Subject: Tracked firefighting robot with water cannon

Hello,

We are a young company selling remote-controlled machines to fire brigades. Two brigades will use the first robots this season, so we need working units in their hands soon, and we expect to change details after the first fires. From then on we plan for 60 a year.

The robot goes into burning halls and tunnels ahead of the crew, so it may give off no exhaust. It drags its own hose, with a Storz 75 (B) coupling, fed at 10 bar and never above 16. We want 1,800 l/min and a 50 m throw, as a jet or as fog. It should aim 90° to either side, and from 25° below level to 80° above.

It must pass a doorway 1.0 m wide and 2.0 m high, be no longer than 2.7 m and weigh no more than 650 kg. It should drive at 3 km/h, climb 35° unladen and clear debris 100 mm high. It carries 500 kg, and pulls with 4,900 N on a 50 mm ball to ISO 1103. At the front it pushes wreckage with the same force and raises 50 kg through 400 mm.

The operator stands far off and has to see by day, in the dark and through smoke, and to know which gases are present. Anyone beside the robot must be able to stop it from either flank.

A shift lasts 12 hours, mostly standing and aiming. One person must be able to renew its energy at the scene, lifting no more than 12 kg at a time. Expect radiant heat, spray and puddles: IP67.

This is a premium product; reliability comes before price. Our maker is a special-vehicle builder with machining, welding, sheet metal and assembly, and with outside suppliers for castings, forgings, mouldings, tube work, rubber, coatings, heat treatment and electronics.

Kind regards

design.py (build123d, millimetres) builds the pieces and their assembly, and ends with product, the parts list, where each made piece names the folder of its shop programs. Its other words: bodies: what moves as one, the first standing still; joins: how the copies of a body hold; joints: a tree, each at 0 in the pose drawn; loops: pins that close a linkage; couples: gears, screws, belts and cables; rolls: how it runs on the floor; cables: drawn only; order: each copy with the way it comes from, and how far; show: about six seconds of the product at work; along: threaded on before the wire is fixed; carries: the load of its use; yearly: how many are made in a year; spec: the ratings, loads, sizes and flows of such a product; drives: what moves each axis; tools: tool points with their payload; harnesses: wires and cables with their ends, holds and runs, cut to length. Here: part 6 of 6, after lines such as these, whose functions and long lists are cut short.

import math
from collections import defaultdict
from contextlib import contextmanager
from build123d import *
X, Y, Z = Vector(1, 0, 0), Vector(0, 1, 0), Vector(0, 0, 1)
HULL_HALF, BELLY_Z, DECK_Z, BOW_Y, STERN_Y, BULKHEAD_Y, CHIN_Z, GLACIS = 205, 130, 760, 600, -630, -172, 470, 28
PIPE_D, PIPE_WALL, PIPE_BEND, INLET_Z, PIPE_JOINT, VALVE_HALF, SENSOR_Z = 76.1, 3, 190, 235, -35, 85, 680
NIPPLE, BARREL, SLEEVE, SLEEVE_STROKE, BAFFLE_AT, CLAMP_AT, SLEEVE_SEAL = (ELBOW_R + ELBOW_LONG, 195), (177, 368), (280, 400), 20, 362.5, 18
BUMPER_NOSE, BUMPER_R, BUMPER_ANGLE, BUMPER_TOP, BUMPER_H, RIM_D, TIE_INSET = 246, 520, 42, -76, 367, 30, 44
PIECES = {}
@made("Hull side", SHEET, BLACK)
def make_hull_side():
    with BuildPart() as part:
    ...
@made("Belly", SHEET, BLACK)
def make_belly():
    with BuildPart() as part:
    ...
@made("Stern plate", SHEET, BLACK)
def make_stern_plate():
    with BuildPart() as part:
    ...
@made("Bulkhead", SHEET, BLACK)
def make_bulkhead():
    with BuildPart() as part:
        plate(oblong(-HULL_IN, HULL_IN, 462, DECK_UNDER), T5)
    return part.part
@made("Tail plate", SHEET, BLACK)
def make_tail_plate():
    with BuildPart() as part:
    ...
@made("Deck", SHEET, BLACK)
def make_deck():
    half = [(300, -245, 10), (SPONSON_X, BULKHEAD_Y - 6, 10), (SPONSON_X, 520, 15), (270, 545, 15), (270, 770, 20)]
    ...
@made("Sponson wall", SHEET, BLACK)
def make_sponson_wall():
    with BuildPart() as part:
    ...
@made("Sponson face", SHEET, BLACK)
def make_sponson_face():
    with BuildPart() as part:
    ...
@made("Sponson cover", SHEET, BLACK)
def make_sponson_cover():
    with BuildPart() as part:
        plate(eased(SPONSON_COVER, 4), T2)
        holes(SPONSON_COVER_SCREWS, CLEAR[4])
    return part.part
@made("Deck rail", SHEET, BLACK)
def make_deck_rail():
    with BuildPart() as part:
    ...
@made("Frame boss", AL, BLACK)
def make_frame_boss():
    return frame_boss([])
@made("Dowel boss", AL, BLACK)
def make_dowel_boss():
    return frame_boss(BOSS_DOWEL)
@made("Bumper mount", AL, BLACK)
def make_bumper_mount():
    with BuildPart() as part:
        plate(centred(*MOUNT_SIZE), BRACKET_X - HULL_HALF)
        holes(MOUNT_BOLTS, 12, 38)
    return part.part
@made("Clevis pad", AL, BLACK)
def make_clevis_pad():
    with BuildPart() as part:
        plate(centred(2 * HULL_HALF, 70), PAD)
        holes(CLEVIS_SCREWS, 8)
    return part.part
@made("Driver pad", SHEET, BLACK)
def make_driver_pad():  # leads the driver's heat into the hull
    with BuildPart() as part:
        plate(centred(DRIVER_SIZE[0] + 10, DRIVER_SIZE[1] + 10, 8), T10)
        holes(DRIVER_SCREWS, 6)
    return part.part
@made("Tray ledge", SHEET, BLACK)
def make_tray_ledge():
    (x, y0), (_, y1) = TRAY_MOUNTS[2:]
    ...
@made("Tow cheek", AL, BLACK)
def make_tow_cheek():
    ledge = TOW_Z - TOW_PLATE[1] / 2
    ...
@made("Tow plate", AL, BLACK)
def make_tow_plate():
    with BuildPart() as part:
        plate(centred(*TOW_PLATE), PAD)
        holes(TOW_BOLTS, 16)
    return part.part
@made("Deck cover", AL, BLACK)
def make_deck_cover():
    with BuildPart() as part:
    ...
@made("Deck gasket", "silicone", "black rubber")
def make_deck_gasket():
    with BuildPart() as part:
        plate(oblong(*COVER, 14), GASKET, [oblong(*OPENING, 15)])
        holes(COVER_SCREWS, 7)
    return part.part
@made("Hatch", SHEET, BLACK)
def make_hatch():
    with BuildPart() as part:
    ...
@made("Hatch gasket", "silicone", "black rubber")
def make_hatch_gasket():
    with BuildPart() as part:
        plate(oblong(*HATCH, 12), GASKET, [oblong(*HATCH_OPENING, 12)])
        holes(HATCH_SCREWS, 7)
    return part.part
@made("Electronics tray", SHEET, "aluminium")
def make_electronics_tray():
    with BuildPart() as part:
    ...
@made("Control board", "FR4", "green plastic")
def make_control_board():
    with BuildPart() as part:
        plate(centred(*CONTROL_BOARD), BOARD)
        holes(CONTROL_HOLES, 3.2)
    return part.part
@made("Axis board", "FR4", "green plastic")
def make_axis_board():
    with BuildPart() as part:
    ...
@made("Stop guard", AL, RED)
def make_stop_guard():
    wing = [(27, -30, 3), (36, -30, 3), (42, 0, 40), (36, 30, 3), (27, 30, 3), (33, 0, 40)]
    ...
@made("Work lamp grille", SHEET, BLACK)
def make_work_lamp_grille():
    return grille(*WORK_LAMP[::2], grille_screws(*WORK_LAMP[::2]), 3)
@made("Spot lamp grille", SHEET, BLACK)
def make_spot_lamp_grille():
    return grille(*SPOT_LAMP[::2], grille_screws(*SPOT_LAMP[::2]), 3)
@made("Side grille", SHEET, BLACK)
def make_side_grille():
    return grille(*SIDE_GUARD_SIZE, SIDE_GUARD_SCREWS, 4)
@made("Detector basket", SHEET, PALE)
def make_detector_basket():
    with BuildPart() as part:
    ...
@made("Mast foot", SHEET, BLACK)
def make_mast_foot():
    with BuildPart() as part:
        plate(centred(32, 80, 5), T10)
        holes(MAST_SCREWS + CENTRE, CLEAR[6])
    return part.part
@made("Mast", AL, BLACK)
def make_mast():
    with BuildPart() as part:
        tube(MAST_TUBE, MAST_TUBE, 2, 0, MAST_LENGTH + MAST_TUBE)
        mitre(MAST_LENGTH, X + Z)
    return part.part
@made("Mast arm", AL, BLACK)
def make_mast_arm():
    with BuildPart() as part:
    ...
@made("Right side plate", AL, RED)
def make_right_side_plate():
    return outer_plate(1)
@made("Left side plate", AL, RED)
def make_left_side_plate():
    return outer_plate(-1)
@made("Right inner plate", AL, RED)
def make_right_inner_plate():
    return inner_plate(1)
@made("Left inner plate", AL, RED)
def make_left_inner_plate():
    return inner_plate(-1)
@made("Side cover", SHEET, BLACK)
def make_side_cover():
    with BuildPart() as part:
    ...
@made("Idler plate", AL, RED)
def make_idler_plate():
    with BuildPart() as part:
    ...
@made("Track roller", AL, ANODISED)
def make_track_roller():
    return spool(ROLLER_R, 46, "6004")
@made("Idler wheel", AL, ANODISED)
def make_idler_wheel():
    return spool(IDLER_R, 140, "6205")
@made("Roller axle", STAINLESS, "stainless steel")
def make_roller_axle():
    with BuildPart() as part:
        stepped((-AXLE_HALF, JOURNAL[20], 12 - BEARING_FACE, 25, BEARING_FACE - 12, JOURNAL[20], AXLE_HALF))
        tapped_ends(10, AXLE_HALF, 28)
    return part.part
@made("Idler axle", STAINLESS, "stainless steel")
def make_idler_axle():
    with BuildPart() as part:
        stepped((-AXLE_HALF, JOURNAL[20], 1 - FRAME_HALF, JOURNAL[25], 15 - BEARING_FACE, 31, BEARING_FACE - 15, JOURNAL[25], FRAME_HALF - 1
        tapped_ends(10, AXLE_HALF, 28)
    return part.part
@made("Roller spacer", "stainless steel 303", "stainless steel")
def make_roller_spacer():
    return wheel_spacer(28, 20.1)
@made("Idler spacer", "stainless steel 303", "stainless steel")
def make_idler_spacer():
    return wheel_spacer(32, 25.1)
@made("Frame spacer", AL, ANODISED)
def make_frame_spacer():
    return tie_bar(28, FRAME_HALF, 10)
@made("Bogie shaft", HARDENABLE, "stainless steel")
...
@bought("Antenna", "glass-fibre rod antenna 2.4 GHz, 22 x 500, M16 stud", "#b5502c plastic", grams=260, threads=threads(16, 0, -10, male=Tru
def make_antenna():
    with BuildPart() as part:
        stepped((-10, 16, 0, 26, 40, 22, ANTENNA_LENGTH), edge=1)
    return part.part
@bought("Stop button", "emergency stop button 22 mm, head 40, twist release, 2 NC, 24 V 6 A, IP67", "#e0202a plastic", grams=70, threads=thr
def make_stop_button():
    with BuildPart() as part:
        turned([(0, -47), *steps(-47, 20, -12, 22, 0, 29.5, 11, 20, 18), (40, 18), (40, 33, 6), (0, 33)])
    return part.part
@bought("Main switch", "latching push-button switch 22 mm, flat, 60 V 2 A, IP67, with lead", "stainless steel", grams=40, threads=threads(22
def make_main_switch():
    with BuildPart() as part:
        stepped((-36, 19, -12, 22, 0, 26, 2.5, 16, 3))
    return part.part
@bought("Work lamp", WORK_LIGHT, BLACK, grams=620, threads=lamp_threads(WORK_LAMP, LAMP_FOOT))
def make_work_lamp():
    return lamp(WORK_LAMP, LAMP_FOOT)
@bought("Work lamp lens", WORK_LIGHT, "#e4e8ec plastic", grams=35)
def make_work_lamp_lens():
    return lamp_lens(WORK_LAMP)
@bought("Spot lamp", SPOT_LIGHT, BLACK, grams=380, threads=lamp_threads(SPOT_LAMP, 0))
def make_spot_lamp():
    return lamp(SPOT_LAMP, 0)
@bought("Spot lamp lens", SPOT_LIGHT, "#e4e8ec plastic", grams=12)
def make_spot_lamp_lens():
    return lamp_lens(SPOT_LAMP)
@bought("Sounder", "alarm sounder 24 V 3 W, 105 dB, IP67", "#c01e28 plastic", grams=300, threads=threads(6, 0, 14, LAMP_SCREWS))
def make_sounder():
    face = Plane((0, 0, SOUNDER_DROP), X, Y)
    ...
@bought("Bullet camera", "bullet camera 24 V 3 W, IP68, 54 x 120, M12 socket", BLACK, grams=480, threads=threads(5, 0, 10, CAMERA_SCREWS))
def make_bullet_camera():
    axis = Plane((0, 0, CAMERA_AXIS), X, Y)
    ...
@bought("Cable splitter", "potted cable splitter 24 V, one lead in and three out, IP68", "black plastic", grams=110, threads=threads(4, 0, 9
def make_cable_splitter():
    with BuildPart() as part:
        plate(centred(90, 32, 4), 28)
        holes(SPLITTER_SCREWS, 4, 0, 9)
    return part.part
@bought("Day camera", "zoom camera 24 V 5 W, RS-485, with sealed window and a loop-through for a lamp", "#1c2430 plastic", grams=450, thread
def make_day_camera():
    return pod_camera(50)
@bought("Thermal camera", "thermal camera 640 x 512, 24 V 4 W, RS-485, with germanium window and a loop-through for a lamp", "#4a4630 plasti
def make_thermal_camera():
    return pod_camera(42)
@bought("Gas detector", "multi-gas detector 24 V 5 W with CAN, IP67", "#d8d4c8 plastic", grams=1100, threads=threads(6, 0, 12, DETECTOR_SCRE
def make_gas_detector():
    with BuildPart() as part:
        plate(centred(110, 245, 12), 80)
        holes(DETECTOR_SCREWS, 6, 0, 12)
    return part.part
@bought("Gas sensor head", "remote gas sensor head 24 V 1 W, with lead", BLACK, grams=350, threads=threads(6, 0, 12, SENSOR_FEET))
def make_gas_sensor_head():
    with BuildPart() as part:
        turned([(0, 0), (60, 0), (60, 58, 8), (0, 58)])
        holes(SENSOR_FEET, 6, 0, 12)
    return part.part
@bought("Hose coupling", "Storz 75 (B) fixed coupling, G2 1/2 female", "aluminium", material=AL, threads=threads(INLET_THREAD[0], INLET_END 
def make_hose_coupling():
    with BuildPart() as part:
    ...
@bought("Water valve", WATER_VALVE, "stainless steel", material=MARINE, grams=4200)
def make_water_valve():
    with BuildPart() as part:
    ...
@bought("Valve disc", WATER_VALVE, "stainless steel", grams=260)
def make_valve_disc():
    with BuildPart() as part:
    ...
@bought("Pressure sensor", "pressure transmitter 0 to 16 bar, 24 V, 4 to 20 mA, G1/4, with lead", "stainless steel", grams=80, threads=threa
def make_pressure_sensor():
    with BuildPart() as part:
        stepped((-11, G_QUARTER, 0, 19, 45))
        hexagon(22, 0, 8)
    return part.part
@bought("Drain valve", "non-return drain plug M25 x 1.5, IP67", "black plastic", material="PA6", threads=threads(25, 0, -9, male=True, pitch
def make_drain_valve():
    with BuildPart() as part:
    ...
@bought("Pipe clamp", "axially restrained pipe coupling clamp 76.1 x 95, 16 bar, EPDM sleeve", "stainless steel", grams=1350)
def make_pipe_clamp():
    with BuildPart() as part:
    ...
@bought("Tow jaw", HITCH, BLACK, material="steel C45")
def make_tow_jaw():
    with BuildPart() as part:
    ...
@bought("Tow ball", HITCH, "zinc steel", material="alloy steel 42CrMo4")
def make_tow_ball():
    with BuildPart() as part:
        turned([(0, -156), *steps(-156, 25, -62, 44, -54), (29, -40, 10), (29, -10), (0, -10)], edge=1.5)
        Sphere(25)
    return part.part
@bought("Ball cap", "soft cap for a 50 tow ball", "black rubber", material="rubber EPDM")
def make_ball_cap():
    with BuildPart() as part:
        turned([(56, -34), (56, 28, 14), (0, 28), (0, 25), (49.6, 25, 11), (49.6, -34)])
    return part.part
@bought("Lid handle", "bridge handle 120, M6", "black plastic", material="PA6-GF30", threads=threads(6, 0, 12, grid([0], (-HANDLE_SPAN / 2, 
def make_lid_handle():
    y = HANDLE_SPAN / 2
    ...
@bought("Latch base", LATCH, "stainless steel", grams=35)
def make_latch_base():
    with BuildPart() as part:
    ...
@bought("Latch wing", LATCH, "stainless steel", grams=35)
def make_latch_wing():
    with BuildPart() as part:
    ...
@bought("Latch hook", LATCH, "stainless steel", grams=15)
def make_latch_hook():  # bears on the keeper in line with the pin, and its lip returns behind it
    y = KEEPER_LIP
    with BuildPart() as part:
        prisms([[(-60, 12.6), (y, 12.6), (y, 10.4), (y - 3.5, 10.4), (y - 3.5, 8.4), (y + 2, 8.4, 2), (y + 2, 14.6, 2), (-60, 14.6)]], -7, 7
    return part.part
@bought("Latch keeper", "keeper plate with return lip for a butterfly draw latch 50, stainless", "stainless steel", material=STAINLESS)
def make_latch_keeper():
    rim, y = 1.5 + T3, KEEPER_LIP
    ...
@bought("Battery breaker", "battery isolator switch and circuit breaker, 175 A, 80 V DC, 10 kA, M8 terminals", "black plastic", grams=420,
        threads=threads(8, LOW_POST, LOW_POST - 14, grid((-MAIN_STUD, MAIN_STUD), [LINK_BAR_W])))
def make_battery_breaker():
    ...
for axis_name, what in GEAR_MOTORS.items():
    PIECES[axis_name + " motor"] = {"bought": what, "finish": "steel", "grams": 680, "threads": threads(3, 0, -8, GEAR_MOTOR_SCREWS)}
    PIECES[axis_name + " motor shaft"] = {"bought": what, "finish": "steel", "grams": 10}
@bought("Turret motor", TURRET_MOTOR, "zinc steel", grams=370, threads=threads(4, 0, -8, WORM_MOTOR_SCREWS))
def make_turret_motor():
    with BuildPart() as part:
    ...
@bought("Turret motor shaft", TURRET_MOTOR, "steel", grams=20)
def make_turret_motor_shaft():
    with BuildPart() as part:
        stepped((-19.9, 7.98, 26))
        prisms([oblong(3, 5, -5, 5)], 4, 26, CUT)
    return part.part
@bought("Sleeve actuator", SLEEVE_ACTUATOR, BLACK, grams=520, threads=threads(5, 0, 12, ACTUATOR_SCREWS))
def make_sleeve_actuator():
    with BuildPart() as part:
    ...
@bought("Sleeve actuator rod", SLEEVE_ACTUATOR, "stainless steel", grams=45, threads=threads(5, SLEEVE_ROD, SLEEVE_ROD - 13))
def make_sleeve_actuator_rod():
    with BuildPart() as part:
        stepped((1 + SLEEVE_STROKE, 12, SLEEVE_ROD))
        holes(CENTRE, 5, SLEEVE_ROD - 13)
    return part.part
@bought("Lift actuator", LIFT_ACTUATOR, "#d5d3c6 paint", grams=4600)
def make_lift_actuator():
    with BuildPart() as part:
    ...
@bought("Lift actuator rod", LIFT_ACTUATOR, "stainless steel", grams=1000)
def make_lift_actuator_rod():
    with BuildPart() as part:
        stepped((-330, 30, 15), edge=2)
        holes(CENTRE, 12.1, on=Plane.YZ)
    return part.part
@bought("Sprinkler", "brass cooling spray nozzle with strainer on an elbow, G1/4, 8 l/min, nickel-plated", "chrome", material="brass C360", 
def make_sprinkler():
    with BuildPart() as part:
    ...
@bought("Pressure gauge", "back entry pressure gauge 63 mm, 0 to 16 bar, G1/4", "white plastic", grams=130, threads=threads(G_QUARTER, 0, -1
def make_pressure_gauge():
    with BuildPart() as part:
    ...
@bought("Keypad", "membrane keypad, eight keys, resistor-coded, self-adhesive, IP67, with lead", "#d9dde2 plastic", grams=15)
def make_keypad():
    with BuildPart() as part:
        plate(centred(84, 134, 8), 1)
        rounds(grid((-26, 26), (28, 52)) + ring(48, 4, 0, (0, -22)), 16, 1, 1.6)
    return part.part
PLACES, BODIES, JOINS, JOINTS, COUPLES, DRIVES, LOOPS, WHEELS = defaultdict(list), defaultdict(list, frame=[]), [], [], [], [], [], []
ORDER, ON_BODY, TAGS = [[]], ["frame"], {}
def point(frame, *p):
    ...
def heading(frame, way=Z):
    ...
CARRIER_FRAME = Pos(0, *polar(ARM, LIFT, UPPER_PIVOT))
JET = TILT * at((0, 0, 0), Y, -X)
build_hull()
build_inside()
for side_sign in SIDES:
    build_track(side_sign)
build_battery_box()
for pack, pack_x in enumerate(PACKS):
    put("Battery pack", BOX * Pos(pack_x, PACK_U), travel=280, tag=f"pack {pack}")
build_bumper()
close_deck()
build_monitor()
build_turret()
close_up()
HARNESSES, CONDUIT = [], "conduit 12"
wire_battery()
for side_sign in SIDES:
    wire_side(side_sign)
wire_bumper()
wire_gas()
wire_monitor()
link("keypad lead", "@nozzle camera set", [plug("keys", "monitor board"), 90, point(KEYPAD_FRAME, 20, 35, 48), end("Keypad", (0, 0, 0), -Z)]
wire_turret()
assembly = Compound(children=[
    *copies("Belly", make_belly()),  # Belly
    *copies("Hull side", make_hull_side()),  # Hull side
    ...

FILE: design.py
product = {
    "name": "Colossus tracked firefighting robot with water cannon",
    "yearly": 60,
    "pieces": PIECES,
    "bodies": BODIES,
    "joins": JOINS,
    "joints": JOINTS,
    "loops": LOOPS,
    "couples": COUPLES,
    "drives": DRIVES,
    "rolls": {"along": [0, 1, 0], "wheels": WHEELS, "driven_by": "right idler"},
    "tools": [{"on": "Bumper skin-1", "at": point(CARRIER_FRAME, 0, BUMPER_NOSE, BUMPER_TOP - BUMPER_H / 2), "payload_kg": 50}],
    "carries": [{"on": ["Deck-1"], "newtons": 4900}],
    "harnesses": HARNESSES,
    "cables": [{"d": 78, "finish": "#b4ada0 plastic", "through": [["frame", [0, STERN_Y - 110, INLET_Z], [-0.05, -1, -0.15]], ["frame", [-120, -1750, 40], [-0.15, -1, -0.1]]]}],  # the fire hose
    "order": ORDER[0],
    "show": [
        {"move": {"right sprocket": 288, "left sprocket": 288, "bumper lift": -100}, "seconds": 1.5},
        {"light": True, "seconds": 0.3},
        {"move": {"turret pan": 70, "turret tilt": -40, "bumper lift": 15}, "seconds": 1},
        {"move": {"monitor pan": 65, "monitor tilt": 35}, "seconds": 1},
        {"move": {"monitor pan": -50, "monitor tilt": -25, "nozzle pattern": -SLEEVE_STROKE, "turret pan": -45, "turret tilt": 10}, "seconds": 1.5},
        {"move": {"monitor pan": 0, "monitor tilt": 0, "nozzle pattern": 0, "turret pan": 0, "turret tilt": 0, "bumper lift": 0, "water valve": 90}, "seconds": 1},
    ],
    "spec": {
        "grams": 590000,
        "volts": 52, "watts": 550, "run_hours": 12, "ip": 67, "use": "vehicle, outdoor, wet",  # watts: the mean of a mission, and 8 kW at peak
        "loads": [{"on": "Tow ball-1", "newtons": 4900, "way": [0, -1, 0]}, {"on": "Nozzle barrel-1", "newtons": 1500, "way": heading(JET, -Z)}, {"in": "Waterway loop-1", "bar": 16}],
        # The fire engine's pump feeds it; the bore is that of the spider's windows, before the ring gap
        "flows": [{"of": "water", "bar": 10, "in": [0, STERN_Y - 100, INLET_Z], "out": point(JET, 0, 20, BARREL[1] - 10), "open": {"water valve": 0}, "shut": {"water valve": 90}, "bore": 18}],
    },
}
